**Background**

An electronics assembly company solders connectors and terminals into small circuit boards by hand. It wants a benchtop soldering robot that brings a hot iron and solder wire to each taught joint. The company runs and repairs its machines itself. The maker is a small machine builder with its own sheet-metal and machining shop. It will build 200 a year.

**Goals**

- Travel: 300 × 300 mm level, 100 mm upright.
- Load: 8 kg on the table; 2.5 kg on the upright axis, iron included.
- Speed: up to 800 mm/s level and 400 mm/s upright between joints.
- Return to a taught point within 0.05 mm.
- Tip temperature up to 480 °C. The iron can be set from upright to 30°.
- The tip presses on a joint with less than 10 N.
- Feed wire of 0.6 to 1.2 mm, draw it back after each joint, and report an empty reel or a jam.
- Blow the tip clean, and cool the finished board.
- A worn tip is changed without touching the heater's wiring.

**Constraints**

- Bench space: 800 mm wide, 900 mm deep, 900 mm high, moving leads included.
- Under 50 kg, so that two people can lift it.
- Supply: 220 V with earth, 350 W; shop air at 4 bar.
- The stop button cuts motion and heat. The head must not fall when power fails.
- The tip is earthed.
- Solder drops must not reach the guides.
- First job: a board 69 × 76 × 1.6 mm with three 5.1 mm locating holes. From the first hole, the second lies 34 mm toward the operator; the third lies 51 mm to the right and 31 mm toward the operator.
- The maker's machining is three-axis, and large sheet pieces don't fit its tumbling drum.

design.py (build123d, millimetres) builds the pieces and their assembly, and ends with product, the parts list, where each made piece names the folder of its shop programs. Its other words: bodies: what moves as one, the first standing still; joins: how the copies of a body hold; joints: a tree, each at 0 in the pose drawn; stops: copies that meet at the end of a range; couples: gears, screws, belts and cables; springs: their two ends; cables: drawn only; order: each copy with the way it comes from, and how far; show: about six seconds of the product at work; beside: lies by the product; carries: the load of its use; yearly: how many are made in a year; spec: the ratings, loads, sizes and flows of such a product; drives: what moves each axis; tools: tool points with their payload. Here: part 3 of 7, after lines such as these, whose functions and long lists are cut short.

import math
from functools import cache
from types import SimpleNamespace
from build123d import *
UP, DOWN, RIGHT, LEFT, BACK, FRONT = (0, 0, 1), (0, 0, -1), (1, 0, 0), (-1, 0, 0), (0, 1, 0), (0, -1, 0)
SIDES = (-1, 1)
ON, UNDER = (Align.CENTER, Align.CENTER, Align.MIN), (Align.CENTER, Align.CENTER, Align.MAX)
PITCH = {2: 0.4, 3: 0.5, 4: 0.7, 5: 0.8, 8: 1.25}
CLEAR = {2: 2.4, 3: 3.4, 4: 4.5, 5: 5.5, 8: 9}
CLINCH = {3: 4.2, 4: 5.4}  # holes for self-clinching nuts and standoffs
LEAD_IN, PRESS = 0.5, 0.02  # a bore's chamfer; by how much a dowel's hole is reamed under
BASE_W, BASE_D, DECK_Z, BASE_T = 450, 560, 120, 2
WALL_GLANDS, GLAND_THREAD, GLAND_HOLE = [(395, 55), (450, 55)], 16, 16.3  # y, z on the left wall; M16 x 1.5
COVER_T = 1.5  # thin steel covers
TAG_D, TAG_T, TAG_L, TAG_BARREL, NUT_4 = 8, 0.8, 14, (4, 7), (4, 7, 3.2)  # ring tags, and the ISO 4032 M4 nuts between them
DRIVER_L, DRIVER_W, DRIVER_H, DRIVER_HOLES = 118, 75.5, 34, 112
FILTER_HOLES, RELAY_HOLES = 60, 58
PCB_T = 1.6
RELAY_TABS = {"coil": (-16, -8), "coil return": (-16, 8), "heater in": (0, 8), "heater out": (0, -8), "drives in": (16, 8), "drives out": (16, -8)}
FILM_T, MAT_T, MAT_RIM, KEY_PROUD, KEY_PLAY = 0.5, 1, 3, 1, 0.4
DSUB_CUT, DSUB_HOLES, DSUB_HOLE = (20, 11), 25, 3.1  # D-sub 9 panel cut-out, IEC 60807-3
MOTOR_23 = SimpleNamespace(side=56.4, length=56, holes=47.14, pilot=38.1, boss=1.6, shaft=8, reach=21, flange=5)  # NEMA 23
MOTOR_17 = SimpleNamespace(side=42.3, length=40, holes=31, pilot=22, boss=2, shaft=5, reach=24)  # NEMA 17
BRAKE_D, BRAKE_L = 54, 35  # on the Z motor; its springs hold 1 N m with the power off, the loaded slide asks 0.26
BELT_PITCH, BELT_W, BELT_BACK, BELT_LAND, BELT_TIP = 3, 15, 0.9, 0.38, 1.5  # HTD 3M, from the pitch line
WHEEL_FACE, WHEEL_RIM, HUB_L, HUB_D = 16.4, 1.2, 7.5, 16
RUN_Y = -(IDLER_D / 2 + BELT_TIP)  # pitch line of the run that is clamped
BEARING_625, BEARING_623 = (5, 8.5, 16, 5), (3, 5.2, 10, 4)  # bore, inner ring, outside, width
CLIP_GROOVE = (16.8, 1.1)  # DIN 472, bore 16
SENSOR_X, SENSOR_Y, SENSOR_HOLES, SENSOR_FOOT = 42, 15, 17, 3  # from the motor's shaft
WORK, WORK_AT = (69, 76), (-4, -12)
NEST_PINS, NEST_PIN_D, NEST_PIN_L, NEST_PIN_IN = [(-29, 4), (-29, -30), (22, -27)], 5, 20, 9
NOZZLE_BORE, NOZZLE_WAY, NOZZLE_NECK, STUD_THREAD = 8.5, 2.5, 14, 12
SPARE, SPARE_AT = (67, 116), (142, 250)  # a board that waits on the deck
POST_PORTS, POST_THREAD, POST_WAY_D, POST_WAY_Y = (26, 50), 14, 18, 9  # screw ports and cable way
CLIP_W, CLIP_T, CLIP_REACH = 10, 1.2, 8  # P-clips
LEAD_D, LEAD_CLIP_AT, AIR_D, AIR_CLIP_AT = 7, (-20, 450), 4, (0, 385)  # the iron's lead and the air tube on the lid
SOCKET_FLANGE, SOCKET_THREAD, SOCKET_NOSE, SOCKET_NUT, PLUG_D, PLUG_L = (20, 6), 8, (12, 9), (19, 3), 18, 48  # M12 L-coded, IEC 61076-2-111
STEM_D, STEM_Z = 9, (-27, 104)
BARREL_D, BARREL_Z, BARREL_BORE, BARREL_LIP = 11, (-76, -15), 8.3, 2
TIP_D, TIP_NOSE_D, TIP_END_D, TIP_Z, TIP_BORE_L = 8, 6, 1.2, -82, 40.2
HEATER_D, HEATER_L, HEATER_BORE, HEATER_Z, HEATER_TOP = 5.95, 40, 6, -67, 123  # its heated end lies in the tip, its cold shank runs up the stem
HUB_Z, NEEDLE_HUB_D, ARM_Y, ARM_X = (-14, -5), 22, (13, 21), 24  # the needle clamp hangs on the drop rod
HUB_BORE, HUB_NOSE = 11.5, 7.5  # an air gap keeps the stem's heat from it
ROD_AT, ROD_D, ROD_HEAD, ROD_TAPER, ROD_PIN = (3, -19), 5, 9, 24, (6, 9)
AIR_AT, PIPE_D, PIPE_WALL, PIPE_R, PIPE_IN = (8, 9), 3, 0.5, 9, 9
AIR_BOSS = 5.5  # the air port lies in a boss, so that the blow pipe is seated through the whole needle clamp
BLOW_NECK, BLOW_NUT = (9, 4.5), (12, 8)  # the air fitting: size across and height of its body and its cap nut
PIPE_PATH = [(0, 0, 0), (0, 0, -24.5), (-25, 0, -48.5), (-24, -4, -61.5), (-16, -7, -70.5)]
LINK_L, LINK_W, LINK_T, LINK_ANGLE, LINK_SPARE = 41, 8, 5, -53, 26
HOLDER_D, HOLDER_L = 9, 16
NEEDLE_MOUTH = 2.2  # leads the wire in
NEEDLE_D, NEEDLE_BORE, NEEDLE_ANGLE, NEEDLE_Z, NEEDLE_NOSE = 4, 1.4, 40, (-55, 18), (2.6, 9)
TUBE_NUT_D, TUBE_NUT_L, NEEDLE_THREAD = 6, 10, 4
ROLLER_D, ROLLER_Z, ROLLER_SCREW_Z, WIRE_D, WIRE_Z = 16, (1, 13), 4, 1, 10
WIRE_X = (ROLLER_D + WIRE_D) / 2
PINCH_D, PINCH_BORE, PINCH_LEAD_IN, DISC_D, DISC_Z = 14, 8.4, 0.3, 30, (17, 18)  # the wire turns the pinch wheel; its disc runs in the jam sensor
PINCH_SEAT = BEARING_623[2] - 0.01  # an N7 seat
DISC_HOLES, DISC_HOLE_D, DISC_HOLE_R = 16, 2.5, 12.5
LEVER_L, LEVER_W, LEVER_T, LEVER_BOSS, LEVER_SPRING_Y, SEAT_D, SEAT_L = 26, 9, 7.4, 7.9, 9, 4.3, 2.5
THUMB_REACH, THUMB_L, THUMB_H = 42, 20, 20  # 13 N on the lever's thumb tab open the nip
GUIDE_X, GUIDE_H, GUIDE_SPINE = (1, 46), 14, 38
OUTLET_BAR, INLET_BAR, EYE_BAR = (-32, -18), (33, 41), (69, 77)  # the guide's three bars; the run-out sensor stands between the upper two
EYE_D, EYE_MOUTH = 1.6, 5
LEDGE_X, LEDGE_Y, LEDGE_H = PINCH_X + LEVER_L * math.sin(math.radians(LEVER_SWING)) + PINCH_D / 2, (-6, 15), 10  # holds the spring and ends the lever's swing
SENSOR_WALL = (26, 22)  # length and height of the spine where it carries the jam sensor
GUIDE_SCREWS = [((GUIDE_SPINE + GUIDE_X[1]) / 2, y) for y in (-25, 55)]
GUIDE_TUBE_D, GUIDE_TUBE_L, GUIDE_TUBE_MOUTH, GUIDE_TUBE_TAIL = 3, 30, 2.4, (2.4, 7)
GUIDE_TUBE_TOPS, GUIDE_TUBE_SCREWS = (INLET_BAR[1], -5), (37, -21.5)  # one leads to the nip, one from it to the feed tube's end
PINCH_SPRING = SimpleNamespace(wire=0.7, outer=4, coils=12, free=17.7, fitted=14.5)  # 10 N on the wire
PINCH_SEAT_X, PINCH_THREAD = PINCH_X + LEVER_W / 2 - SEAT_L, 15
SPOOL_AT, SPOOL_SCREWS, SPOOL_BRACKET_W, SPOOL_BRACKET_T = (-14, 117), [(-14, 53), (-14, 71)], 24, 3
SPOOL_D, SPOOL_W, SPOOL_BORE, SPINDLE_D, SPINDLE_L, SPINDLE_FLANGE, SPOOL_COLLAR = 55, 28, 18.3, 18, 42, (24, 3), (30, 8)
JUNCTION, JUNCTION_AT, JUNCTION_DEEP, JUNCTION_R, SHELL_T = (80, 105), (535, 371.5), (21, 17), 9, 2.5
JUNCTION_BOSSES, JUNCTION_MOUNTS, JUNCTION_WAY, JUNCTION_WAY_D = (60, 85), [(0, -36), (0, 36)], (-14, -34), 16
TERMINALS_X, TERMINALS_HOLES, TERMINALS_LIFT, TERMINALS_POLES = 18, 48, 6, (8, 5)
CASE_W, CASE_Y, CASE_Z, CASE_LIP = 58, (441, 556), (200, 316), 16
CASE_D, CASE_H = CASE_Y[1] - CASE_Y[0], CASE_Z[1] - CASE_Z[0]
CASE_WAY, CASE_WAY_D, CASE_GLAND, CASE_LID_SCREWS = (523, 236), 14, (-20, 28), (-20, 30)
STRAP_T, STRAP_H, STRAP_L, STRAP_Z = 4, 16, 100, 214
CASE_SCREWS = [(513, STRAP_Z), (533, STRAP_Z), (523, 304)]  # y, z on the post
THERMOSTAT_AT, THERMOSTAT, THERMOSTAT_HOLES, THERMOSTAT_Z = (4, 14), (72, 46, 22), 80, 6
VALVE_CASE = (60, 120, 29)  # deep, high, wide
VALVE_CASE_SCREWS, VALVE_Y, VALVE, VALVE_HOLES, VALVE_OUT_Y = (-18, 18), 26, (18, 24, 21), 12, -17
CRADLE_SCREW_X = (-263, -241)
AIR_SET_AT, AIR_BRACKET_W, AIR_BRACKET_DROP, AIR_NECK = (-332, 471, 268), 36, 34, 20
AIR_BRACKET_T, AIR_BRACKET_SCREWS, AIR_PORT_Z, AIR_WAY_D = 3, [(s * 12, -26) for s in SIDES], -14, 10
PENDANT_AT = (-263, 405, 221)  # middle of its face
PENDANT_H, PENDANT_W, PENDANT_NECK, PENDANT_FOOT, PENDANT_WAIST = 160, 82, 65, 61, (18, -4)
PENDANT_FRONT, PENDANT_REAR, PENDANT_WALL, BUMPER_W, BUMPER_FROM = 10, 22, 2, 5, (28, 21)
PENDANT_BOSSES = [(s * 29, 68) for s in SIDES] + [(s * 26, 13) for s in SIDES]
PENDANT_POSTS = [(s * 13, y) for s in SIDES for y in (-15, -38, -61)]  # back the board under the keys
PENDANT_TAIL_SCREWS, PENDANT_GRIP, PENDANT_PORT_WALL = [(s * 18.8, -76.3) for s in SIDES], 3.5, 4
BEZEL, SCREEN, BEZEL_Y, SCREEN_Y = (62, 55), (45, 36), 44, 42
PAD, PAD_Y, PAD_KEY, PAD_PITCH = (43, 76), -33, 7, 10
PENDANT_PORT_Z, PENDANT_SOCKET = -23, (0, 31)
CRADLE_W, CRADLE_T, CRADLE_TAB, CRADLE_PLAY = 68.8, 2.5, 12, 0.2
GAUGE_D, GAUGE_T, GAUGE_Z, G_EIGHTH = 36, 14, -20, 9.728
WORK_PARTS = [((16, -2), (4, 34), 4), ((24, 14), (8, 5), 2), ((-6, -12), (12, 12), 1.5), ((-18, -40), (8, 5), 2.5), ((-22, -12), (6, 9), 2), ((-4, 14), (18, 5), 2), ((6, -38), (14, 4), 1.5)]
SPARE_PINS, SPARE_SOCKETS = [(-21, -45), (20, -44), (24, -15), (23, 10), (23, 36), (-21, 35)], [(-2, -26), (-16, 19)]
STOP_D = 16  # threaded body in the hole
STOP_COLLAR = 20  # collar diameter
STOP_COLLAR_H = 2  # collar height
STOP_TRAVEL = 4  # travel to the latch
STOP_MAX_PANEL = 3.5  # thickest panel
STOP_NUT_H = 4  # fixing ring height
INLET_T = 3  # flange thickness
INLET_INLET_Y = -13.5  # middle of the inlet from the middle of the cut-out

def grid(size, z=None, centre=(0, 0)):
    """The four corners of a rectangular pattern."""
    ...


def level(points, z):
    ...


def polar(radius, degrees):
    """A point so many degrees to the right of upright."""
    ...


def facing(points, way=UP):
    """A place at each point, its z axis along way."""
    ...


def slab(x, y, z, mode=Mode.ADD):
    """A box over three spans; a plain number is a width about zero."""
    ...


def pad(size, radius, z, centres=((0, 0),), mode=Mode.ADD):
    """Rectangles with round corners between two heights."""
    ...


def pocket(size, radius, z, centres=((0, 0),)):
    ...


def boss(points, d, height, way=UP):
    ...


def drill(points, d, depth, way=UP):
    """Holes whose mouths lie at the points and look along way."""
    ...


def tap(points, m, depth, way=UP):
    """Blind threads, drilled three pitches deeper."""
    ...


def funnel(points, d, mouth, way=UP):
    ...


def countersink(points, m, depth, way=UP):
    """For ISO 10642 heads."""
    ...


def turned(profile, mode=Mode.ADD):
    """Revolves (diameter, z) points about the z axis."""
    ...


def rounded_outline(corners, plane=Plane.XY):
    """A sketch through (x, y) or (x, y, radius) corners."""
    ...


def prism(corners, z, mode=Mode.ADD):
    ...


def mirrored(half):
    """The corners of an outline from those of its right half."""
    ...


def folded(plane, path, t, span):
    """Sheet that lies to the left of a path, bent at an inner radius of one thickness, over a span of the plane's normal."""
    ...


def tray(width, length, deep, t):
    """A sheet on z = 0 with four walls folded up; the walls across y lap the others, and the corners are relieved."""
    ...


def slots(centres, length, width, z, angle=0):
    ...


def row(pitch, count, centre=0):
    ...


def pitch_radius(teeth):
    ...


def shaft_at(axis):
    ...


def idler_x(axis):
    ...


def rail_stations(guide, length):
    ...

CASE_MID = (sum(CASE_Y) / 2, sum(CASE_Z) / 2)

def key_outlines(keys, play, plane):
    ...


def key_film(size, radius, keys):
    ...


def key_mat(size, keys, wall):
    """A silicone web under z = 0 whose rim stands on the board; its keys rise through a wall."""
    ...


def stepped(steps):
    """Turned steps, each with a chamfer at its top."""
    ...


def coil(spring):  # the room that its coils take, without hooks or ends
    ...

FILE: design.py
def make_needle_clamp():
    high, r = HUB_Z[1] - HUB_Z[0], NEEDLE_HUB_D / 2
    with BuildPart() as clamp:
        prism([(-r, r, r - 1), (-r, -r + 3, 8), (ROD_AT[0] - 5, ROD_AT[1] - HUB_NOSE, 2), (ROD_AT[0] + 5, ROD_AT[1] - HUB_NOSE, 2), (r, -r + 3, 8), (AIR_AT[0] + 6, ARM_Y[0], 3.2),
               (ARM_X + 5, ARM_Y[0], 1), (ARM_X + 5, ARM_Y[1], 1), (0, ARM_Y[1], 6)], (0, high))
        drill([(0, 0, high)], HUB_BORE, high)
        drill([(*ROD_AT, high)], ROD_D + 0.1, high)
        boss([(*AIR_AT, high)], BLOW_NECK[0], AIR_BOSS)
        drill([(*AIR_AT, high + AIR_BOSS)], 5, 4)
        drill([(*AIR_AT, high + AIR_BOSS)], 5 - PITCH[5], high + AIR_BOSS - PIPE_IN)
        drill([(*AIR_AT, high)], PIPE_D + 0.1, high)
        drill([(ROD_AT[0], ROD_AT[1] - HUB_NOSE, high / 2)], 3, HUB_NOSE, FRONT)
        drill([(ARM_X, ARM_Y[0], high / 2)], 3, ARM_Y[1] - ARM_Y[0], FRONT)
    return clamp.part


def make_blow_pipe():
    """Soft tube: the setter aims it at the tip by hand."""
    with BuildPart() as pipe:
        with BuildLine() as path:
            FilletPolyline(*PIPE_PATH, radius=PIPE_R)
        with BuildSketch():
            Circle(PIPE_D / 2)
            Circle(PIPE_D / 2 - PIPE_WALL, mode=Mode.SUBTRACT)
        sweep(path=path.wire())
    return pipe.part


def make_needle_link():
    with BuildPart() as link:
        pad((LINK_L + 12, LINK_W), 3, (0, LINK_T), [(LINK_L / 2 + 1, 0)])
        drill([(0, 0, LINK_T), (LINK_L, 0, LINK_T)], CLEAR[3], LINK_T)
        drill([(LINK_SPARE, 0, LINK_T)], 3, LINK_T)
    return link.part


def make_needle_holder():
    with BuildPart() as holder:
        Cylinder(HOLDER_D / 2, HOLDER_L)
        chamfer(holder.edges().filter_by(GeomType.CIRCLE), LEAD_IN)
        drill([(0, 0, HOLDER_L / 2)], 3, HOLDER_L)
        drill([(HOLDER_D / 2, 0, 0)], NEEDLE_D + 0.1, HOLDER_D, RIGHT)
    return holder.part


def make_needle():
    (low, top), (nose, nose_l) = NEEDLE_Z, NEEDLE_NOSE
    with BuildPart() as needle:
        turned([(NEEDLE_BORE, low), (nose, low), (nose, low + nose_l - 3), (NEEDLE_D, low + nose_l), (NEEDLE_D, top - LEAD_IN), (NEEDLE_D - 2 * LEAD_IN, top), (NEEDLE_BORE, top)])
        funnel([(0, 0, top)], NEEDLE_BORE, NEEDLE_MOUTH)
    return needle.part


def make_tube_nut():
    """M4 right through. The PTFE feed tube cuts its own thread in the upper end, and is screwed up against the needle."""
    with BuildPart() as nut:
        boss([(0, 0, 0)], TUBE_NUT_D, TUBE_NUT_L)
        chamfer(nut.edges().filter_by(GeomType.CIRCLE), LEAD_IN)
        drill([(0, 0, TUBE_NUT_L)], NEEDLE_D, TUBE_NUT_L)
    return nut.part


# ================================================================ Wire feeder
def make_feed_roller():  # knurled where it meets the wire
    high = ROLLER_Z[1] - ROLLER_Z[0]
    with BuildPart() as roller:
        boss([(0, 0, 0)], ROLLER_D, high)
        chamfer(roller.edges().filter_by(GeomType.CIRCLE), LEAD_IN)
        drill([(0, 0, high)], MOTOR_17.shaft + 0.02, high)
        drill([(0, ROLLER_D / 2, ROLLER_SCREW_Z - ROLLER_Z[0])], 3, ROLLER_D / 2, BACK)
    return roller.part


def make_pinch_lever():
    """A bell crank: its second arm passes under the wire to the thumb tab."""
    r = LEVER_W / 2
    with BuildPart() as lever:
        prism([(-r, -r, 4), (r, -r, 4), (r, LEVER_L + r, 4), (-THUMB_REACH, LEVER_L + r, 2), (-THUMB_REACH, LEVER_L - r, 2), (-r, LEVER_L - r, 5.2)], (0, THUMB_H))
        slab((THUMB_L - THUMB_REACH, r), (-r, LEVER_L + r), (LEVER_T, THUMB_H), Mode.SUBTRACT)
        boss([(0, 0, 0)], 5, LEVER_BOSS)
        boss([(0, LEVER_L, 0)], 7, LEVER_BOSS)
        drill([(0, 0, LEVER_BOSS)], 3, LEVER_BOSS)
        drill([(0, LEVER_L, LEVER_BOSS)], 4.1, LEVER_BOSS)
        drill([(LEVER_W / 2, LEVER_SPRING_Y, LEVER_T / 2)], SEAT_D, SEAT_L, RIGHT)
        with Locations(*facing([(LEVER_W / 2 - SEAT_L, LEVER_SPRING_Y, LEVER_T / 2)], LEFT)):
            Cone(SEAT_D / 2, 0.1, 0.29 * SEAT_D, align=ON, mode=Mode.SUBTRACT)  # the drill's point
    return lever.part


def make_pinch_spring():
    return coil(PINCH_SPRING)


def make_pinch_wheel():
    """Its holes give a pulse for each 2.7 of wire; if they stop while the motor turns, the wire is jammed."""
    (low, top), seat, c = (z - LEVER_BOSS for z in DISC_Z), PINCH_SEAT, PINCH_LEAD_IN
    with BuildPart() as wheel:
        turned([(seat + 2 * c, 0), (PINCH_D, 0), (PINCH_D, low), (DISC_D, low), (DISC_D, top), (PINCH_BORE, top), (PINCH_BORE, BEARING_623[3]), (seat, BEARING_623[3]), (seat, c)])
        drill([(*polar(DISC_HOLE_R, 360 * k / DISC_HOLES), top) for k in range(DISC_HOLES)], DISC_HOLE_D, top - low)
    return wheel.part


def make_wire_guide():
    (x0, x1), spine, (wall_l, wall_h), r = GUIDE_X, GUIDE_SPINE, SENSOR_WALL, GUIDE_TUBE_D / 2
    fingers = [corner for x, (low, high) in ((x0, EYE_BAR), (x0, INLET_BAR), (LEDGE_X, LEDGE_Y), (x0, OUTLET_BAR)) for corner in ((spine, high, 4.2), (x, high, 1), (x, low, 1), (spine, low, 4.2))]
    with BuildPart() as guide:
        prism([(x1, OUTLET_BAR[0], 3), (x1, EYE_BAR[1], 3), *fingers[1:-1]], (0, GUIDE_H))
        slab((LEDGE_X, spine), (LEDGE_Y[0] - 5, LEDGE_Y[1] + 5), (LEDGE_H, GUIDE_H), Mode.SUBTRACT)
        slab((spine, x1), wall_l, (GUIDE_H, wall_h))
        drill(level(GUIDE_SCREWS, GUIDE_H), CLEAR[4], GUIDE_H)
        drill([(WIRE_X, EYE_BAR[1], WIRE_Z)], EYE_D, EYE_BAR[1] - EYE_BAR[0], BACK)
        funnel([(WIRE_X, EYE_BAR[1], WIRE_Z)], EYE_D, EYE_MOUTH, BACK)
        slab((WIRE_X - r - 0.1, WIRE_X + r), INLET_BAR, (WIRE_Z - r - 0.1, GUIDE_H), Mode.SUBTRACT)  # the inlet tube is clamped against a slot's wall
        drill([(WIRE_X, OUTLET_BAR[0], WIRE_Z)], GUIDE_TUBE_D + 0.1, OUTLET_BAR[1] - OUTLET_BAR[0], FRONT)
        tap([(WIRE_X, OUTLET_BAR[0], WIRE_Z)], 5, 5, FRONT)
        drill([(x0, y, WIRE_Z) for y in GUIDE_TUBE_SCREWS], 3, WIRE_X - x0, LEFT)
        drill([(x1, y, sum(DISC_Z) / 2) for y in row(SENSOR_HOLES, 2)], 3, x1 - spine, RIGHT)
        drill([(x1, LEVER_SPRING_Y, LEVER_T / 2)], 5 - PITCH[5], x1 - LEDGE_X, RIGHT)  # guides the spring
        drill([(x1, LEVER_SPRING_Y, LEVER_T / 2)], 5, PINCH_THREAD, RIGHT)  # a set screw sets the pinch
    return guide.part


def make_guide_tube():
    (tail, tail_l), top = GUIDE_TUBE_TAIL, GUIDE_TUBE_L
    with BuildPart() as tube:
        turned([(NEEDLE_BORE, 0), (tail, 0), (tail, tail_l), (GUIDE_TUBE_D, tail_l + LEAD_IN), (GUIDE_TUBE_D, top), (NEEDLE_BORE, top)])
        funnel([(0, 0, top)], NEEDLE_BORE, GUIDE_TUBE_MOUTH)
    return tube.part


def make_spool_bracket():
    low, top = SPOOL_SCREWS[0][1] - SPOOL_AT[1] - 8, SPOOL_BRACKET_W / 2
    with BuildPart() as bracket:
        prism(mirrored([(top, low, 2), (top, top, top - 1)]), (0, SPOOL_BRACKET_T))
        drill([(0, y - SPOOL_AT[1], SPOOL_BRACKET_T) for _, y in SPOOL_SCREWS], CLEAR[4], SPOOL_BRACKET_T)
        drill([(0, 0, SPOOL_BRACKET_T)], CLEAR[5], SPOOL_BRACKET_T)
    return bracket.part


def make_spool_spindle():
    with BuildPart() as spindle:
        stepped([SPINDLE_FLANGE, (SPINDLE_D - 0.1, SPINDLE_L)])
        tap([(0, 0, 0)], 5, STUD_THREAD, DOWN)
    return spindle.part


def make_spool_collar():
    d, high = SPOOL_COLLAR
    with BuildPart() as collar:
        boss([(0, 0, 0)], d, high)
        drill([(0, 0, high)], SPINDLE_D, high)
        chamfer(collar.edges().filter_by(GeomType.CIRCLE).group_by(Axis.Z)[-1], LEAD_IN)
        drill([(0, d / 2, high / 2)], 4, d / 2, BACK)
    return collar.part


# ================================================================ Junction box, side case and pendant
TERMINALS_SCREWS = [(TERMINALS_X, y) for y in row(TERMINALS_HOLES, 2)]


def junction_shell(deep):
    """Its floor lies on z = 0 and its rim at deep."""
    with BuildPart() as shell:
        pad(JUNCTION, JUNCTION_R, (0, deep))
        fillet(shell.edges().group_by(Axis.Z)[0], 6 if deep == JUNCTION_DEEP[1] else 1)
        chamfer(shell.edges().group_by(Axis.Z)[-1], LEAD_IN)
        with BuildPart(mode=Mode.SUBTRACT) as room:
            pad([side - 2 * SHELL_T for side in JUNCTION], JUNCTION_R - SHELL_T, (SHELL_T, deep))
            fillet(room.edges().group_by(Axis.Z)[0], 3.5)
        boss(grid(JUNCTION_BOSSES, SHELL_T), 9, deep - SHELL_T)
    return shell.part


def make_junction_box():
    deep = JUNCTION_DEEP[0]
    with BuildPart() as box:
        add(junction_shell(deep))
        boss(level(TERMINALS_SCREWS, SHELL_T), 7, TERMINALS_LIFT)
        drill(level(TERMINALS_SCREWS, SHELL_T + TERMINALS_LIFT), 2.3, TERMINALS_LIFT + 1.5)
        drill(grid(JUNCTION_BOSSES, deep), 2.3, 10)
        drill(level(JUNCTION_MOUNTS, SHELL_T), CLEAR[3], SHELL_T)
        drill([(*JUNCTION_WAY, SHELL_T)], JUNCTION_WAY_D, SHELL_T)
    return box.part


def make_junction_lid():
    deep = JUNCTION_DEEP[1]
    with BuildPart() as lid:
        add(junction_shell(deep))
        drill(grid(JUNCTION_BOSSES, 0), 3.2, deep, DOWN)
        drill(grid(JUNCTION_BOSSES, 0), 6, deep - SHELL_T, DOWN)
    return lid.part


THERMOSTAT_SCREWS = [(x, THERMOSTAT_AT[1]) for x in row(THERMOSTAT_HOLES, 2, THERMOSTAT_AT[0])]
VALVE_SCREWS = [(x, VALVE_Y) for x in row(VALVE_HOLES, 2)]
VALVE_CASE_X, VALVE_AXIS_Z = (CASE_D - VALVE_CASE[0]) / 2, COVER_T + VALVE[2] / 2


def case_tray(deep, high, wide):
    """Its floor faces the post, its +x wall the front."""
    tray(deep, high, wide, COVER_T)
    for s in SIDES:
        drill([(s * deep / 2, y, wide - CASE_LIP + 5) for y in CASE_LID_SCREWS], CLEAR[3], COVER_T, (s, 0, 0))


def case_lid(deep, high):
    x = deep / 2 - COVER_T
    folded(Plane.XZ, [(x, -CASE_LIP), (x, 0), (-x, 0), (-x, -CASE_LIP)], COVER_T, row(high - 2 * COVER_T - 0.6, 2))
    for s in SIDES:
        drill([(s * x, y, 5 - CASE_LIP) for y in CASE_LID_SCREWS], CLINCH[3], COVER_T, (s, 0, 0))


def make_side_case():
    """Holds the temperature controller."""
    step = CASE_W - VALVE_CASE[2]
    with BuildPart() as case:
        case_tray(CASE_D, CASE_H, CASE_W)
        drill([(CASE_MID[0] - y, z - CASE_MID[1], COVER_T) for y, z in CASE_SCREWS], CLEAR[4], COVER_T)
        drill([(CASE_MID[0] - CASE_WAY[0], CASE_WAY[1] - CASE_MID[1], COVER_T)], CASE_WAY_D, COVER_T)
        drill(level(THERMOSTAT_SCREWS, COVER_T), CLINCH[3], COVER_T)
        drill([(CASE_D / 2, STRAP_Z - CASE_MID[1], -BASE_W / 2 - x) for x in CRADLE_SCREW_X], CLINCH[3], COVER_T, RIGHT)
        drill([(-CASE_D / 2, *CASE_GLAND)], GLAND_HOLE, COVER_T, LEFT)
        drill([(VALVE_CASE_X + x, -CASE_H / 2, step + VALVE_CASE[2] / 2) for x in VALVE_CASE_SCREWS], CLINCH[3], COVER_T, FRONT)
        drill([(VALVE_CASE_X, -CASE_H / 2, step + VALVE_CASE[2] / 2)], POST_WAY_D, COVER_T, FRONT)
    return case.part


def make_side_lid():
    x, y = CASE_MID[0] - AIR_SET_AT[1], AIR_SET_AT[2] - CASE_MID[1]
    with BuildPart() as lid:
        case_lid(CASE_D, CASE_H)
        drill([(x + dx, y + dy, 0) for dx, dy in AIR_BRACKET_SCREWS], CLINCH[3], COVER_T)
        drill([(x, y + AIR_PORT_Z, 0)], AIR_WAY_D, COVER_T)
    return lid.part


def make_valve_case():
    deep, high, wide = VALVE_CASE
    with BuildPart() as case:
        case_tray(deep, high, wide)
        drill([(x, high / 2, wide / 2) for x in VALVE_CASE_SCREWS], CLEAR[3], COVER_T, BACK)
        drill([(x, -high / 2, wide / 2) for x in VALVE_CASE_SCREWS], 8, COVER_T, FRONT)  # a driver's way
        drill([(0, high / 2, wide / 2)], POST_WAY_D, COVER_T, BACK)
        drill(level(VALVE_SCREWS, COVER_T), CLINCH[3], COVER_T)
        drill([(0, VALVE_OUT_Y, COVER_T)], AIR_WAY_D, COVER_T)
    return case.part


def make_valve_lid():
    with BuildPart() as lid:
        case_lid(*VALVE_CASE[:2])
    return lid.part


def make_case_strap():
    with BuildPart() as strap:
        pad((STRAP_L, STRAP_H), 1, (0, STRAP_T))
        drill([(CASE_Y[0] + STRAP_L / 2 - y, 0, STRAP_T) for y, _ in CASE_SCREWS[:2]], CLEAR[4], STRAP_T)
    return strap.part


def make_air_bracket():
    wall, t = -BASE_W / 2 - CASE_W - AIR_SET_AT[0], AIR_BRACKET_T
    with BuildPart() as bracket:
        folded(Plane.XZ, [(wall, -AIR_BRACKET_DROP), (wall, t), (-AIR_NECK / 2 - 5, t)], t, row(AIR_BRACKET_W, 2))
        drill([(0, 0, t)], AIR_NECK + 0.4, t)
        drill([(wall, y, z) for y, z in AIR_BRACKET_SCREWS], CLEAR[3], t, RIGHT)
        drill([(wall, 0, AIR_PORT_Z)], AIR_WAY_D, t, RIGHT)
    return bracket.part


def make_cradle():
    x, y = CRADLE_W / 2 + CRADLE_T, PENDANT_AT[1] - CASE_Y[0] - CRADLE_T - CRADLE_PLAY
    with BuildPart() as cradle:
        folded(Plane.XY, [(x - CRADLE_TAB, y), (x, y), (x, 0), (-x, 0), (-x, y), (CRADLE_TAB - x, y)], CRADLE_T, row(STRAP_H, 2))
        countersink([(px - PENDANT_AT[0], -CRADLE_T, 0) for px in CRADLE_SCREW_X], 3, CRADLE_T, FRONT)
    return cradle.part


PAD_COLUMNS, PAD_ROWS = row(PAD_PITCH, 4), row(PAD_PITCH, 7)
PENDANT_KEYS = [((x, y), (PAD_KEY, PAD_KEY)) for y in PAD_ROWS for x in PAD_COLUMNS if x < PAD_COLUMNS[-1] or y > 0]
PENDANT_KEYS += [((PAD_COLUMNS[-1], y + PAD_PITCH / 2), (PAD_KEY, PAD_KEY + PAD_PITCH)) for y in PAD_ROWS[0:3:2]]


def pendant_outline(inset=0.0):
    """A wide head over a narrow handle."""
    top, (shoulder, neck), lean = PENDANT_H / 2 - inset, PENDANT_WAIST, inset / 5
    return mirrored([(PENDANT_FOOT / 2 - inset, -top, 9 - inset), (PENDANT_NECK / 2 - inset, neck + lean, 12 + inset),
                     (PENDANT_W / 2 - inset, shoulder + lean, 20 - inset), (PENDANT_W / 2 - inset, top, 12 - inset)])


def bumper_band():
    """What lies to the right of the bumper's two ends."""
    top = PENDANT_H / 2 + 1
    return [(BUMPER_FROM[1], -top), (PENDANT_W, -top), (PENDANT_W, top), (BUMPER_FROM[0], top), (BUMPER_FROM[0], top / 2), (BUMPER_FROM[1], top / 2)]


def bumper_seat():
    with BuildPart() as seat:
        prism(bumper_band(), (-PENDANT_FRONT, 0))
        prism(pendant_outline(BUMPER_W), (-PENDANT_FRONT, 0), Mode.SUBTRACT)
    return seat.part


def bezel_outline(play=0.0):
    x, y = BEZEL[0] / 2 + play, BEZEL[1] / 2 + play
    return mirrored([(x - 7, -y, 4), (x, 8 - y, 6), (x, y - 2, 4), (x / 3, y, 60)])


def make_pendant_front():
    board = -PENDANT_WALL - MAT_T - MAT_RIM
    seat = bumper_seat()
    seats = [seat, seat.mirror(Plane.YZ)]
    with BuildPart() as shell:
        prism(pendant_outline(), (-PENDANT_FRONT, 0))
        fillet(shell.edges().group_by(Axis.Z)[-1], 3)
        add(seats, mode=Mode.SUBTRACT)
        prism(pendant_outline(BUMPER_W + PENDANT_WALL), (-PENDANT_FRONT, -PENDANT_WALL), Mode.SUBTRACT)
        prism([(x, y + BEZEL_Y, r) for x, y, r in bezel_outline(0.3)], (-FILM_T, 0), Mode.SUBTRACT)
        pocket((PAD[0] + 0.6, PAD[1] + 0.6), 3.3, (-FILM_T, 0), [(0, PAD_Y)])
        pocket(SCREEN, 1, (-PENDANT_WALL, 0), [(0, SCREEN_Y)])
        extrude(key_outlines(PENDANT_KEYS, KEY_PLAY, Plane((0, PAD_Y, 0))), -PENDANT_WALL, mode=Mode.SUBTRACT)
        boss(level(PENDANT_BOSSES, board), 6, MAT_T + MAT_RIM)
        drill(level(PENDANT_BOSSES, board), 1.7, 4.9, DOWN)
        drill(level(PENDANT_TAIL_SCREWS, -PENDANT_FRONT), 1.7, 7, DOWN)
    return shell.part

def make_pendant_bumper():
    with BuildPart() as bumper:
        prism(pendant_outline(), row(PENDANT_FRONT, 2))
        fillet(bumper.edges().group_by(Axis.Z)[0] + bumper.edges().group_by(Axis.Z)[-1], 3)
        prism(pendant_outline(BUMPER_W), row(PENDANT_FRONT, 2), Mode.SUBTRACT)
        prism(bumper_band(), row(PENDANT_FRONT, 2), Mode.INTERSECT)
    return bumper.part


def make_pendant_rear():  # its rim lies on z = 0
    floor, foot = -PENDANT_REAR, -PENDANT_H / 2
    board = PENDANT_FRONT - PENDANT_WALL - MAT_T - MAT_RIM - PCB_T
    port = PENDANT_FRONT + PENDANT_PORT_Z
    with BuildPart() as shell:
        prism(pendant_outline(), (floor, 0))
        fillet(shell.edges().group_by(Axis.Z)[0], 3)
        prism(pendant_outline(PENDANT_WALL), (floor + PENDANT_WALL, 0), Mode.SUBTRACT)
        slab(PENDANT_FOOT - 14, (foot + 1, foot + PENDANT_PORT_WALL), (floor + PENDANT_WALL, 0))
        boss(level(PENDANT_BOSSES, floor + PENDANT_WALL), 8, board - floor - PENDANT_WALL)
        boss(level(PENDANT_POSTS, floor + PENDANT_WALL), 5, board - floor - PENDANT_WALL)
        boss(level(PENDANT_TAIL_SCREWS, floor + PENDANT_WALL), 6.6, -floor - PENDANT_WALL)
        drill(level(PENDANT_BOSSES + PENDANT_TAIL_SCREWS, floor), 2.5, board - floor, DOWN)
        drill(level(PENDANT_BOSSES, floor), 4.8, board - floor - PENDANT_GRIP, DOWN)
        drill(level(PENDANT_TAIL_SCREWS, floor), 4.8, -floor - PENDANT_GRIP, DOWN)
        slab(DSUB_CUT[0], (foot, foot + PENDANT_PORT_WALL), tuple(row(DSUB_CUT[1], 2, port)), Mode.SUBTRACT)
        drill([(x, foot, port) for x in row(DSUB_HOLES, 2)], DSUB_HOLE + 0.2, PENDANT_PORT_WALL, FRONT)
    return shell.part


def make_pendant_bezel():
    with BuildPart() as bezel:
        prism(bezel_outline(), (0, FILM_T))
        pocket(SCREEN, 1, (0, FILM_T), [(0, SCREEN_Y - BEZEL_Y)])
    return bezel.part


def make_pendant_film():
    return key_film(PAD, 3, PENDANT_KEYS)


def make_pendant_keys():
    return key_mat((PAD[0], PAD[1] - 2), PENDANT_KEYS, PENDANT_WALL)


def make_pendant_board():
    with BuildPart() as board:
        prism(pendant_outline(BUMPER_W + PENDANT_WALL + 0.5), (0, PCB_T))
        drill(level(PENDANT_BOSSES, PCB_T), 2.7, PCB_T)
    return board.part


# ================================================================ Standard parts
HEADS = {  # head diameter, head height, key
    "ISO4762": {2: (3.8, 2, 1.5), 3: (5.5, 3, 2.5), 4: (7, 4, 3), 5: (8.5, 5, 4)},
    "ISO7380": {3: (5.7, 1.65, 2), 4: (7.6, 2.2, 2.5)},
    "ISO10642": {3: (6.72, 1.86, 2), 5: (11.2, 3.1, 3)},
    "ISO4026": {3: (3, 0, 1.5), 4: (4, 0, 2), 5: (5, 0, 2.5)},
    "ISO7045": {2: (4, 1.6, 0), 3: (5.6, 2.4, 0), 4: (8, 3.1, 0)},
    "TAPPING": {2.2: (4.2, 1.8, 0), 2.9: (5.5, 2.4, 0)},
}


def hexagon(flats, z, mode=Mode.ADD):
    with BuildSketch(Plane.XY.offset(z[0]), mode=Mode.PRIVATE) as outline:
        RegularPolygon(flats / 2, 6, major_radius=False)
    extrude(outline.sketch, z[1] - z[0], mode=mode)


def screw_size(standard):
    return [float(v) for v in standard.split()[1].lstrip("M").split("x")]


@cache
def make_screw(standard):
    family, (d, length) = standard.split()[0], screw_size(standard)
    head, high, key = HEADS[family][d]
    point = (0.2 * d, 0.8 * d) if family == "TAPPING" else (0.76 * d, 0.12 * d)
    crown = {
        "ISO4762": [(d, 0), (head, 0), (head, 0.9 * high), (head - 0.2 * high, high)],
        "ISO10642": [(d, -high), (head, 0)],
        "ISO4026": [(d, 0)],
    }.get(family, [(d, 0), (head, 0), (head, high)])
    top = crown[-1][1]
    with BuildPart() as screw:
        turned([(0, -length), (point[0], -length), (d, point[1] - length), *crown, (0, top)])
        if family in ("ISO7380", "ISO7045", "TAPPING"):
            fillet(screw.edges().group_by(Axis.Z)[-1], (0.8 if key else 0.55) * high)
        if key:
            hexagon(key, (top - 0.4 * d, top), Mode.SUBTRACT)
        else:
            slab(0.5 * head, 0.12 * head, (0.35 * high, high), Mode.SUBTRACT)
            slab(0.12 * head, 0.5 * head, (0.35 * high, high), Mode.SUBTRACT)
    return screw.part


@cache
def make_nut(d, flats, high):
    with BuildPart() as nut:
        hexagon(flats, (0, high))
        drill([(0, 0, high)], d, high)
    return nut.part


@cache
def make_ring(bore, outside, high):
    with BuildPart() as ring:
        turned([(bore, 0), (outside, 0), (outside, high), (bore, high)])
    return ring.part


@cache
def make_dowel(d, length):
    with BuildPart() as pin:
        boss([(0, 0, 0)], d, length)
        chamfer(pin.edges().filter_by(GeomType.CIRCLE), d / 10)
    return pin.part


@cache
def make_bush(hole, length):
    """Lines a cable's hole; its flange lies on z = 0."""
    with BuildPart() as bush:
        turned([(hole - 1.2, -length), (hole + 0.04, -length), (hole + 0.04, 0), (hole + 2.5, 0), (hole + 2.5, 1), (hole - 1.2, 1)])
    return bush.part


def make_circlip():
    with BuildPart() as clip:
        turned([(13.4, 0), (CLIP_GROOVE[0], 0), (CLIP_GROOVE[0], 1), (13.4, 1)])
        slab((0, CLIP_GROOVE[0]), 4, (0, 1), Mode.SUBTRACT)
    return clip.part


@cache
def make_buffer(d, high, m, stud):
    with BuildPart() as buffer:
        turned([(0, -stud), (m, -stud), (m, 0), (d, 0), (d, high), (0, high)])
        fillet(buffer.edges().group_by(Axis.Z)[-1], d / 10)
    return buffer.part


def make_jack_post():
    with BuildPart() as post:
        hexagon(4.8, (0, 4))
        boss([(0, 0, 0)], 3, 8, DOWN)
        drill([(0, 0, 4)], 3, 3)
    return post.part


@cache
def make_clinch_nut(m):
    """Its body stands on z = 0, its shank in the sheet."""
    body, high = {3: (6.3, 1.5), 4: (7.9, 2)}[m]
    with BuildPart() as nut:
        turned([(m, -0.9), (CLINCH[m], -0.9), (CLINCH[m], 0), (body, 0), (body, high), (m, high)])
    return nut.part


def make_lock_nut():  # ISO 10511 M4
    with BuildPart() as nut:
        add(make_nut(4, 7, 3.2))
        turned([(4, 3.2), (6.6, 3.2), (5.6, 5), (4, 5)])
    return nut.part


def make_shoulder_screw(length):
    with BuildPart() as screw:
        turned([(0, -7), (3, -7), (3, 0), (4, 0), (4, length), (7, length), (7, length + 3), (0, length + 3)])
        hexagon(2, (length + 1.5, length + 3), Mode.SUBTRACT)
    return screw.part


def make_p_clip(d):
    """The cable runs along y; the screw draws both legs together at +x."""
    r, screw = d / 2 + CLIP_T, d / 2 + CLIP_REACH
    with BuildPart() as clip:
        boss([(0, -CLIP_W / 2, r)], 2 * r, CLIP_W, BACK)
        prism([(0, -CLIP_W / 2), (screw + CLIP_W / 2, -CLIP_W / 2, 4), (screw + CLIP_W / 2, CLIP_W / 2, 4), (0, CLIP_W / 2)], (0, 2 * CLIP_T))
        drill([(0, CLIP_W / 2, r)], d, CLIP_W, BACK)
        drill([(screw, 0, 2 * CLIP_T)], 4.4, 2 * CLIP_T)
    return clip.part


def make_ring_tag():
    """M4; its barrel points along x."""
    d, long = TAG_BARREL
    with BuildPart() as tag:
        boss([(0, 0, 0)], TAG_D, TAG_T)
        slab((0, TAG_L - long + 1), d - 1, (0, TAG_T))
        boss([(TAG_L, 0, d / 2)], d, long, LEFT)
        drill([(TAG_L, 0, d / 2)], d - 1.4, long - 2, RIGHT)
        drill([(0, 0, TAG_T)], 4.3, TAG_T)
    return tag.part


def make_solder_tag():
    """M3, with its tail bent up at x."""
    with BuildPart() as tag:
        boss([(0, 0, 0)], 6, TAG_T)
        folded(Plane.XZ, [(0, 0), (5, 0), (5, 8)], TAG_T, row(3, 2))
        drill([(0, 0, TAG_T)], 3.2, TAG_T)
    return tag.part


def make_gland():
    with BuildPart() as gland:
        turned([(0, -8), (GLAND_THREAD, -8), (GLAND_THREAD, 5.5), (21, 5.5), (21, 19), (15, 25), (0, 25)])
        hexagon(19, (0, 3.5))
        drill([(0, 0, 25)], 10, 33)
    return gland.part


@cache
def make_fitting(tube, m, thread_l):
    """A straight push-in fitting."""
    with BuildPart() as fitting:
        turned([(0, -thread_l), (m, -thread_l), (m, 0), (tube + 4.5, 0), (tube + 4.5, 12), (tube + 2, 12), (tube + 2, 13.5), (tube + 5, 13.5), (tube + 5, 15), (0, 15)])
        hexagon(max(tube + 5, m + 4), (0, 5))
        drill([(0, 0, 15)], tube + 0.1, 12)
        drill([(0, 0, 15)], 2.5, 15 + thread_l)
    return fitting.part


def make_blow_fitting():
    """A cap nut holds the tube, as a push-in collet wouldn't so near the heat."""
    top = BLOW_NECK[1] + BLOW_NUT[1]
    with BuildPart() as fitting:
        boss([(0, 0, 0)], 5, 3.5, DOWN)
        boss([(0, 0, 0)], *BLOW_NECK)
        hexagon(BLOW_NUT[0], (BLOW_NECK[1], top))
        drill([(0, 0, top)], AIR_D + 0.1, BLOW_NUT[1])
        drill([(0, 0, top)], 2.5, top + 3.5)
    return fitting.part


# ================================================================ Guides, motors and belts
def guide_section(guide, play):
    x, high = guide.rail_w / 2 + play, guide.rail_h
    return rounded_outline(mirrored([(x, 0), (x, 0.45 * high), (x - 1.2, 0.58 * high), (x - 1.2, 0.68 * high), (x, 0.8 * high), (x, high + play)]), Plane.YZ)


def make_rail(guide, length):
    holes = [(x, 0, guide.rail_h) for x in rail_stations(guide, length)]
    with BuildPart() as rail:
        extrude(guide_section(guide, 0), length / 2, both=True)
        drill(holes, 3.5, guide.rail_h)
        drill(holes, 6, guide.sink)
    return rail.part


def make_block(guide):
    with BuildPart() as block:
        slab(guide.steel, guide.wide, (guide.gap, guide.high))
        slab(guide.long, guide.wide - 1, (guide.gap, guide.high - 0.6))  # end caps and wipers
        extrude(guide_section(guide, 0.05), guide.long / 2, both=True, mode=Mode.SUBTRACT)
        drill(grid(guide.holes, guide.high), 3, guide.deep)
    return block.part


def make_motor(motor):
    """The flange lies on z = 0; a keyed socket stands out at +x."""
    corners, x = grid((motor.holes,) * 2, 0), motor.side / 2
    with BuildPart() as case:
        slab(motor.side, motor.side, (-motor.length, 0))
        chamfer(case.edges().filter_by(Axis.Z), 4)
        boss([(0, 0, 0)], motor.pilot, motor.boss)
        drill([(0, 0, motor.boss)], motor.shaft + 0.1, motor.length - 4)
        drill([(0, 0, -9)], 0.6 * motor.side + 0.4, motor.length - 20)  # the rotor's room
        slab((x - 1, x + 6), 16, (2 - motor.length, 9 - motor.length))
        if motor is MOTOR_23:
            drill(corners, 5.1, motor.flange)
            pocket((19.2, 19.2), 4.8, (-motor.length, -motor.flange), grid((motor.holes + 9.6,) * 2))
        else:
            drill(corners, 3, 4.5)
    return case.part


def make_brake():  # on the motor's rear face; its disc and the shaft's rear end lie inside
    with BuildPart() as brake:
        boss([(0, 0, -MOTOR_23.length)], BRAKE_D, BRAKE_L, DOWN)
        chamfer(brake.edges().group_by(Axis.Z)[0], 2)
    return brake.part


def make_rotor(motor):
    d, core, tail = motor.shaft, 0.6 * motor.side, 6 - motor.length
    with BuildPart() as rotor:
        turned([(0, tail), (d, tail), (d, tail + 5.1), (core, tail + 5.1), (core, -9.1), (d, -9.1), (d, motor.reach - LEAD_IN), (d - 1, motor.reach), (0, motor.reach)])
        slab(d, (d / 2 - 0.5, d), (motor.boss + 1, motor.reach), Mode.SUBTRACT)  # the flat for a set screw
    return rotor.part


def make_pulley(teeth):
    """Its hub lies under z = 0, with a set screw along y."""
    tips, top = pitch_radius(teeth) - BELT_LAND, WHEEL_FACE + 2 * WHEEL_RIM
    with BuildPart() as pulley:
        with BuildSketch():
            Circle(tips)
            with PolarLocations(tips, teeth):
                SlotOverall(2.7, 2.1, mode=Mode.SUBTRACT)
        extrude(amount=top)
        boss([(0, 0, 0), (0, 0, top - WHEEL_RIM)], round(2 * tips + 4.5), WHEEL_RIM)
        boss([(0, 0, 0)], HUB_D, HUB_L, DOWN)
        drill([(0, 0, top)], MOTOR_23.shaft, top + HUB_L)
        drill([(0, HUB_D / 2, -HUB_L / 2)], 4, HUB_D / 2, BACK)
    return pulley.part


def belt_point(axis, s, out):
    """The point s along the pitch line from the clamp's middle toward the motor, and so far outside it."""
    (x1, y1), r1, x2, r2 = shaft_at(axis), pitch_radius(axis.teeth), idler_x(axis), -RUN_Y
    lean = 2 * math.atan2(r2 - r1, x2 - x1)
    x, y, heading = axis.at + axis.clamp, RUN_Y, math.pi
    for run, radius in ((x - x1, 0), (r1 * (math.pi - lean), r1), (x2 - x1, 0), (r2 * (math.pi + lean), r2), (math.inf, 0)):
        step = min(s, run)
        turn = step / radius if radius else 0
        chord = 2 * radius * math.sin(turn / 2) if radius else step
        x, y, heading, s = x + chord * math.cos(heading - turn / 2), y + chord * math.sin(heading - turn / 2), heading - turn, s - step
    return x - out * math.sin(heading), y + out * math.cos(heading)


def belt_stations(axis):
    """Lengths along the belt to where it meets and leaves pulley and idler, and round to the clamp's middle."""
    r1, r2, span = pitch_radius(axis.teeth), -RUN_Y, idler_x(axis) - axis.motor
    lean, first = 2 * math.atan2(r2 - r1, span), axis.at + axis.clamp - axis.motor
    runs = [first, r1 * (math.pi - lean), span, r2 * (math.pi + lean), span - first]
    return [sum(runs[:k + 1]) for k in range(len(runs))]


def belt_teeth(axis):
    return round(belt_stations(axis)[-1] / BELT_PITCH)


def make_belt(axis):
    a, b, c, d, whole = belt_stations(axis)
    teeth = [k * whole / belt_teeth(axis) for k in range(belt_teeth(axis))]
    flank = ((-0.95, BELT_LAND), (-0.45, BELT_TIP), (0.45, BELT_TIP), (0.95, BELT_LAND))
    back = [belt_point(axis, s, BELT_BACK) for s in (a, (a + b) / 2, b, c, (c + d) / 2, d)]
    with BuildPart() as belt:
        with BuildLine() as outside:
            ThreePointArc(*back[:3])
            Line(back[2], back[3])
            ThreePointArc(*back[3:])
            Line(back[5], back[0])
        with BuildLine() as inside:
            Polyline(*[belt_point(axis, tooth + along, -deep) for tooth in teeth for along, deep in flank], close=True)
        extrude(Face(outside.wire(), [inside.wire()]), BELT_W, dir=UP)
    return belt.part


def make_sensor():
    """A slotted light barrier; a flag passes along x."""
    with BuildPart() as sensor:
        pad((SENSOR_HOLES + 7, 9), 2, (0, SENSOR_FOOT))
        slab(6, 9, (0, 12))
        slab(6, 4, (SENSOR_FOOT + 1, 12), Mode.SUBTRACT)
        drill([(x, 0, SENSOR_FOOT) for x in row(SENSOR_HOLES, 2)], 3.2, SENSOR_FOOT)
    return sensor.part


# ================================================================ Electric and air units
def flanged_unit(size, holes, flange):
    slab(size[0], size[1], (0, size[2]))
    pad((holes + 7, size[1] - 12), 2, (0, flange))
    drill([(x, 0, flange) for x in row(holes, 2)], 3.5, flange)


def make_driver():
    with BuildPart() as driver:
        flanged_unit((DRIVER_L - 16, DRIVER_W - 10, DRIVER_H), DRIVER_HOLES, 4)
        for x in (-22, 22):  # plug-in terminals for the signals, and for supply and motor
            slab(tuple(row(32, 2, x)), (0, DRIVER_W / 2 + 2), (18, 30))
        slots([(x, 0) for x in row(8, 11)], 44, 3, (DRIVER_H - 2, DRIVER_H), 90)
    return driver.part


def make_mains_filter():
    with BuildPart() as can:
        flanged_unit((50, 44, 28), FILTER_HOLES, 1)
        for x in (-12, 0, 12):
            slab(tuple(row(6.3, 2, x)), 60, (18, 18.8))
    return can.part


def make_stop_relay():
    with BuildPart() as relay:
        flanged_unit((48, 34, 34), RELAY_HOLES, 2)
        for x, y in RELAY_TABS.values():
            slab(tuple(row(0.8, 2, x)), tuple(row(6.3, 2, y)), (34, 43))
    return relay.part


def make_thermostat():
    with BuildPart() as unit:
        flanged_unit(THERMOSTAT, THERMOSTAT_HOLES, 2)
        slots([(x, 0) for x in row(6, 10)], 30, 2.5, (THERMOSTAT[2] - 3, THERMOSTAT[2]), 90)
    return unit.part


def make_terminals():  # heater, thermocouple and earth
    with BuildPart() as strip:
        slab(10, 62, (0, 3))
        for y in row(*TERMINALS_POLES):
            slab(16, tuple(row(6, 2, y)), (0, 11))
            drill([(-4, y, 11), (4, y, 11)], 3.5, 4)
        drill([(0, y, 3) for y in row(TERMINALS_HOLES, 2)], 3.1, 3)
    return strip.part


def make_iron_tip():
    shoulder = BARREL_Z[0] + BARREL_LIP
    top, end = STEM_Z[0] - shoulder, TIP_Z - shoulder
    with BuildPart() as tip:
        turned([(0, end), (TIP_END_D, end), (TIP_NOSE_D, -BARREL_LIP - 1), (TIP_NOSE_D, 0), (TIP_D, 0), (TIP_D, top), (0, top)])
        drill([(0, 0, top)], HEATER_BORE, TIP_BORE_L)  # the heater's bore
    return tip.part


def make_heater(length):  # its heated end, or its shank
    with BuildPart() as heater:
        boss([(0, 0, 0)], HEATER_D, length)
    return heater.part


def make_iron_socket():  # it comes from behind its panel, whose inner face lies on z = 0
    with BuildPart() as socket:
        boss([(0, 0, 0)], *SOCKET_FLANGE, DOWN)
        boss([(0, 0, 0)], GLAND_THREAD, SOCKET_THREAD)
        boss([(0, 0, SOCKET_THREAD)], *SOCKET_NOSE)
    return socket.part


def make_iron_plug():
    d, top = PLUG_D, PLUG_L
    with BuildPart() as plug:
        turned([(0, 0), (d, 0), (d, 12), (d - 4, 12), (d - 4, 14), (d - 1, 14), (d - 2, top - 14), (LEAD_D + 3, top), (0, top)])
        drill([(0, 0, 0)], *SOCKET_NOSE, DOWN)
    return plug.part


def make_dsub_socket():
    with BuildPart() as socket:
        pad((31, 12.5), 1, (0, 1))
        pad((16.4, 8), 2.5, (0, 7))
        pad((19, 10), 2, (-9, 0))
        drill([(x, 0, 1) for x in row(DSUB_HOLES, 2)], 3.1, 1)
    return socket.part


def make_dsub_plug():
    with BuildPart() as plug:
        extrude(rounded_outline(mirrored([(16, 5), (16, 17, 2), (9, 20, 2), (8, 30, 3)]), Plane.XZ), 7.5, both=True)
        pad((17.6, 9.2), 3, (1, 5))
        pocket((16.4, 8), 2.5, (1, 7))
        turned([(0, 30), (10, 30), (7.5, 39), (0, 39)])
        for z in row(2.2, 3, 34):  # ribs of the strain relief
            turned([(6.5, z), (11, z), (11, z + 1), (6.5, z + 1)], Mode.SUBTRACT)
        boss([(x, 0, 16) for x in row(DSUB_HOLES, 2)], 5.5, 20)  # thumb screws
    return plug.part


def make_cord_connector():  # IEC 60320 C13
    with BuildPart() as connector:
        pad((24, 17), 4, (INLET_T, 32), [(0, INLET_INLET_Y)])
        boss([(0, INLET_INLET_Y, 32)], 11, 14)
        prism([(x, y + INLET_INLET_Y) for x, y in mirrored([(12, -8), (12, 3.2), (7.2, 8)])], (INLET_T - 16, INLET_T))
        for x, y in ((-7, -2), (7, -2), (0, 2)):  # its contacts grip the pins
            slab(tuple(row(2, 2, x)), tuple(row(4, 2, y + INLET_INLET_Y)), (INLET_T - 16, INLET_T), Mode.SUBTRACT)
    return connector.part


def make_mains_plug():  # CEE 7/7
    with BuildPart() as plug:
        turned([(0, 0), (11, 0), (14, 20), (30, 30), (36, 34), (36, 52), (0, 52)])
        boss([(x, 0, 52) for x in row(19, 2)], 4.8, 19)
    return plug.part


def make_pendant_display():
    with BuildPart() as display:
        slab(SCREEN[0] + 4, SCREEN[1] + 5, (0, MAT_T + MAT_RIM - 0.3))
    return display.part


def make_air_valve():  # ports at both ends of y
    wide, long, high = VALVE
    with BuildPart() as valve:
        slab(wide, long, (0, high))
        slab((-wide / 2 - 14, 0), long - 2, (0.5, high - 2))  # the coil
        drill([(x, 0, high) for x in row(VALVE_HOLES, 2)], 3.2, high)
        drill([(0, long / 2, high / 2)], 2.5, long, BACK)
        for s in SIDES:
            drill([(0, s * long / 2, high / 2)], 5, 5, (0, s, 0))
    return valve.part


def make_regulator():
    """Body, neck and gauge case of the filter regulator; its shoulder lies on z = 0."""
    with BuildPart() as regulator:
        pad((38, 34), 6, (2 * AIR_PORT_Z, 0))
        boss([(0, 0, 0)], 28, 42, DOWN)
        turned([(0, 0), (AIR_NECK, 0), (AIR_NECK, 11), (0, 11)])
        boss([(0, -17, GAUGE_Z)], GAUGE_D, GAUGE_T, FRONT)
        drill([(0, -17 - GAUGE_T, GAUGE_Z)], GAUGE_D - 6, 3, FRONT)
        drill([(19, 0, AIR_PORT_Z)], 4, 38, RIGHT)
        drill([(0, 17, AIR_PORT_Z)], 4, 17, BACK)
        for point, way in (((19, 0), RIGHT), ((-19, 0), LEFT), ((0, 17), BACK)):  # G1/8 ports
            drill([(*point, AIR_PORT_Z)], G_EIGHTH, 7, way)
    return regulator.part


def make_regulator_knob():
    with BuildPart() as knob:
        turned([(0, 11), (23, 11), (22, 31), (0, 31)])
        fillet(knob.edges().group_by(Axis.Z)[-1], 2.5)
        drill([(*polar(12.2, a), 31) for a in range(0, 360, 30)], 3, 17)
    return knob.part


def make_regulator_nut():
    with BuildPart() as nut:
        turned([(AIR_NECK, 0), (26, 0), (26, 7), (AIR_NECK, 7)])
        drill([(*polar(13.5, a), 7) for a in range(0, 360, 30)], 2.5, 7)
    return nut.part


def make_regulator_bowl():
    with BuildPart() as bowl:
        turned([(0, -42), (25, -42), (25, -50), (23, -51), (22, -74), (15, -80), (8, -80), (8, -88), (5, -89), (5, -93), (0, -93)])
    return bowl.part


def make_gauge_dial():
    with BuildPart() as dial:
        boss([(0, 0, 0)], GAUGE_D - 6, 1)
        with Locations((0, 0, 1)):
            with PolarLocations(GAUGE_D / 2 - 5.5, 11, -45, 270, endpoint=True):
                Box(3, 0.5, 0.6, mode=Mode.SUBTRACT)
    return dial.part


def make_gauge_pointer():
    with BuildPart() as pointer:
        prism([(-9.2, -6.6), (-8.8, -7.2), (4.6, 2.4), (3.6, 3.8)], (1, 1.6))
        boss([(0, 0, 1)], 3.5, 1)
    return pointer.part


# ================================================================ Work: solder, boards and connector housings
def make_spool():
    with BuildPart() as spool:
        turned([(SPOOL_BORE, 0), (SPOOL_D, 0), (SPOOL_D, 2), (SPOOL_BORE + 5, 2), (SPOOL_BORE + 5, SPOOL_W - 2), (SPOOL_D, SPOOL_W - 2), (SPOOL_D, SPOOL_W), (SPOOL_BORE, SPOOL_W)])
    return spool.part


def make_work_board():
    with BuildPart() as board:
        pad(WORK, 1, (0, PCB_T), [WORK_AT])
        drill(level(NEST_PINS, PCB_T), NEST_PIN_D + 0.1, PCB_T)
    return board.part


def make_work_parts():
    with BuildPart() as parts:
        for centre, size, high in WORK_PARTS:
            pad(size, 0.4, (PCB_T, PCB_T + high), [centre])
    return parts.part


def make_spare_board():
    with BuildPart() as board:
        pad(SPARE, 1, (2, 2 + PCB_T))
        drill(level(SPARE_PINS, 2 + PCB_T), 4, PCB_T)
    return board.part


def make_spare_terminals():
    with BuildPart() as pins:
        boss(level(SPARE_PINS, 0), 4, 17)
        boss(level(SPARE_PINS, 2 + PCB_T), 6.5, 8)
    return pins.part


def make_spare_sockets():
    with BuildPart() as sockets:
        pad((15, 16), 1, (2 + PCB_T, 10), SPARE_SOCKETS)
    return sockets.part


def make_housing(size):
    """A nylon connector housing, open at the back."""
    wide, deep, high = size
    with BuildPart() as housing:
        slab(wide, deep, (0, high))
        fillet(housing.edges(), high / 10)
        slab(wide - 3, (3 - deep / 2, deep / 2), (1.5, high - 1.5), Mode.SUBTRACT)
    return housing.part


# ================================================================ Panel and supply units
def make_stop_body():
    with BuildPart() as body:
        Cylinder(STOP_COLLAR / 2, STOP_COLLAR_H, align=(Align.CENTER, Align.CENTER, Align.MIN))
        fillet(body.edges().group_by(Axis.Z)[-1], 1.2)
        Cylinder(STOP_D / 2, STOP_MAX_PANEL + STOP_NUT_H + 2, rotation=(180, 0, 0), align=(Align.CENTER, Align.CENTER, Align.MIN))
        with Locations((0, 0, STOP_COLLAR_H)):
            Cylinder(0.41 * STOP_D + 0.15, 2 * STOP_TRAVEL + 2, mode=Mode.SUBTRACT)  # the head's stem slides here
    return body.part
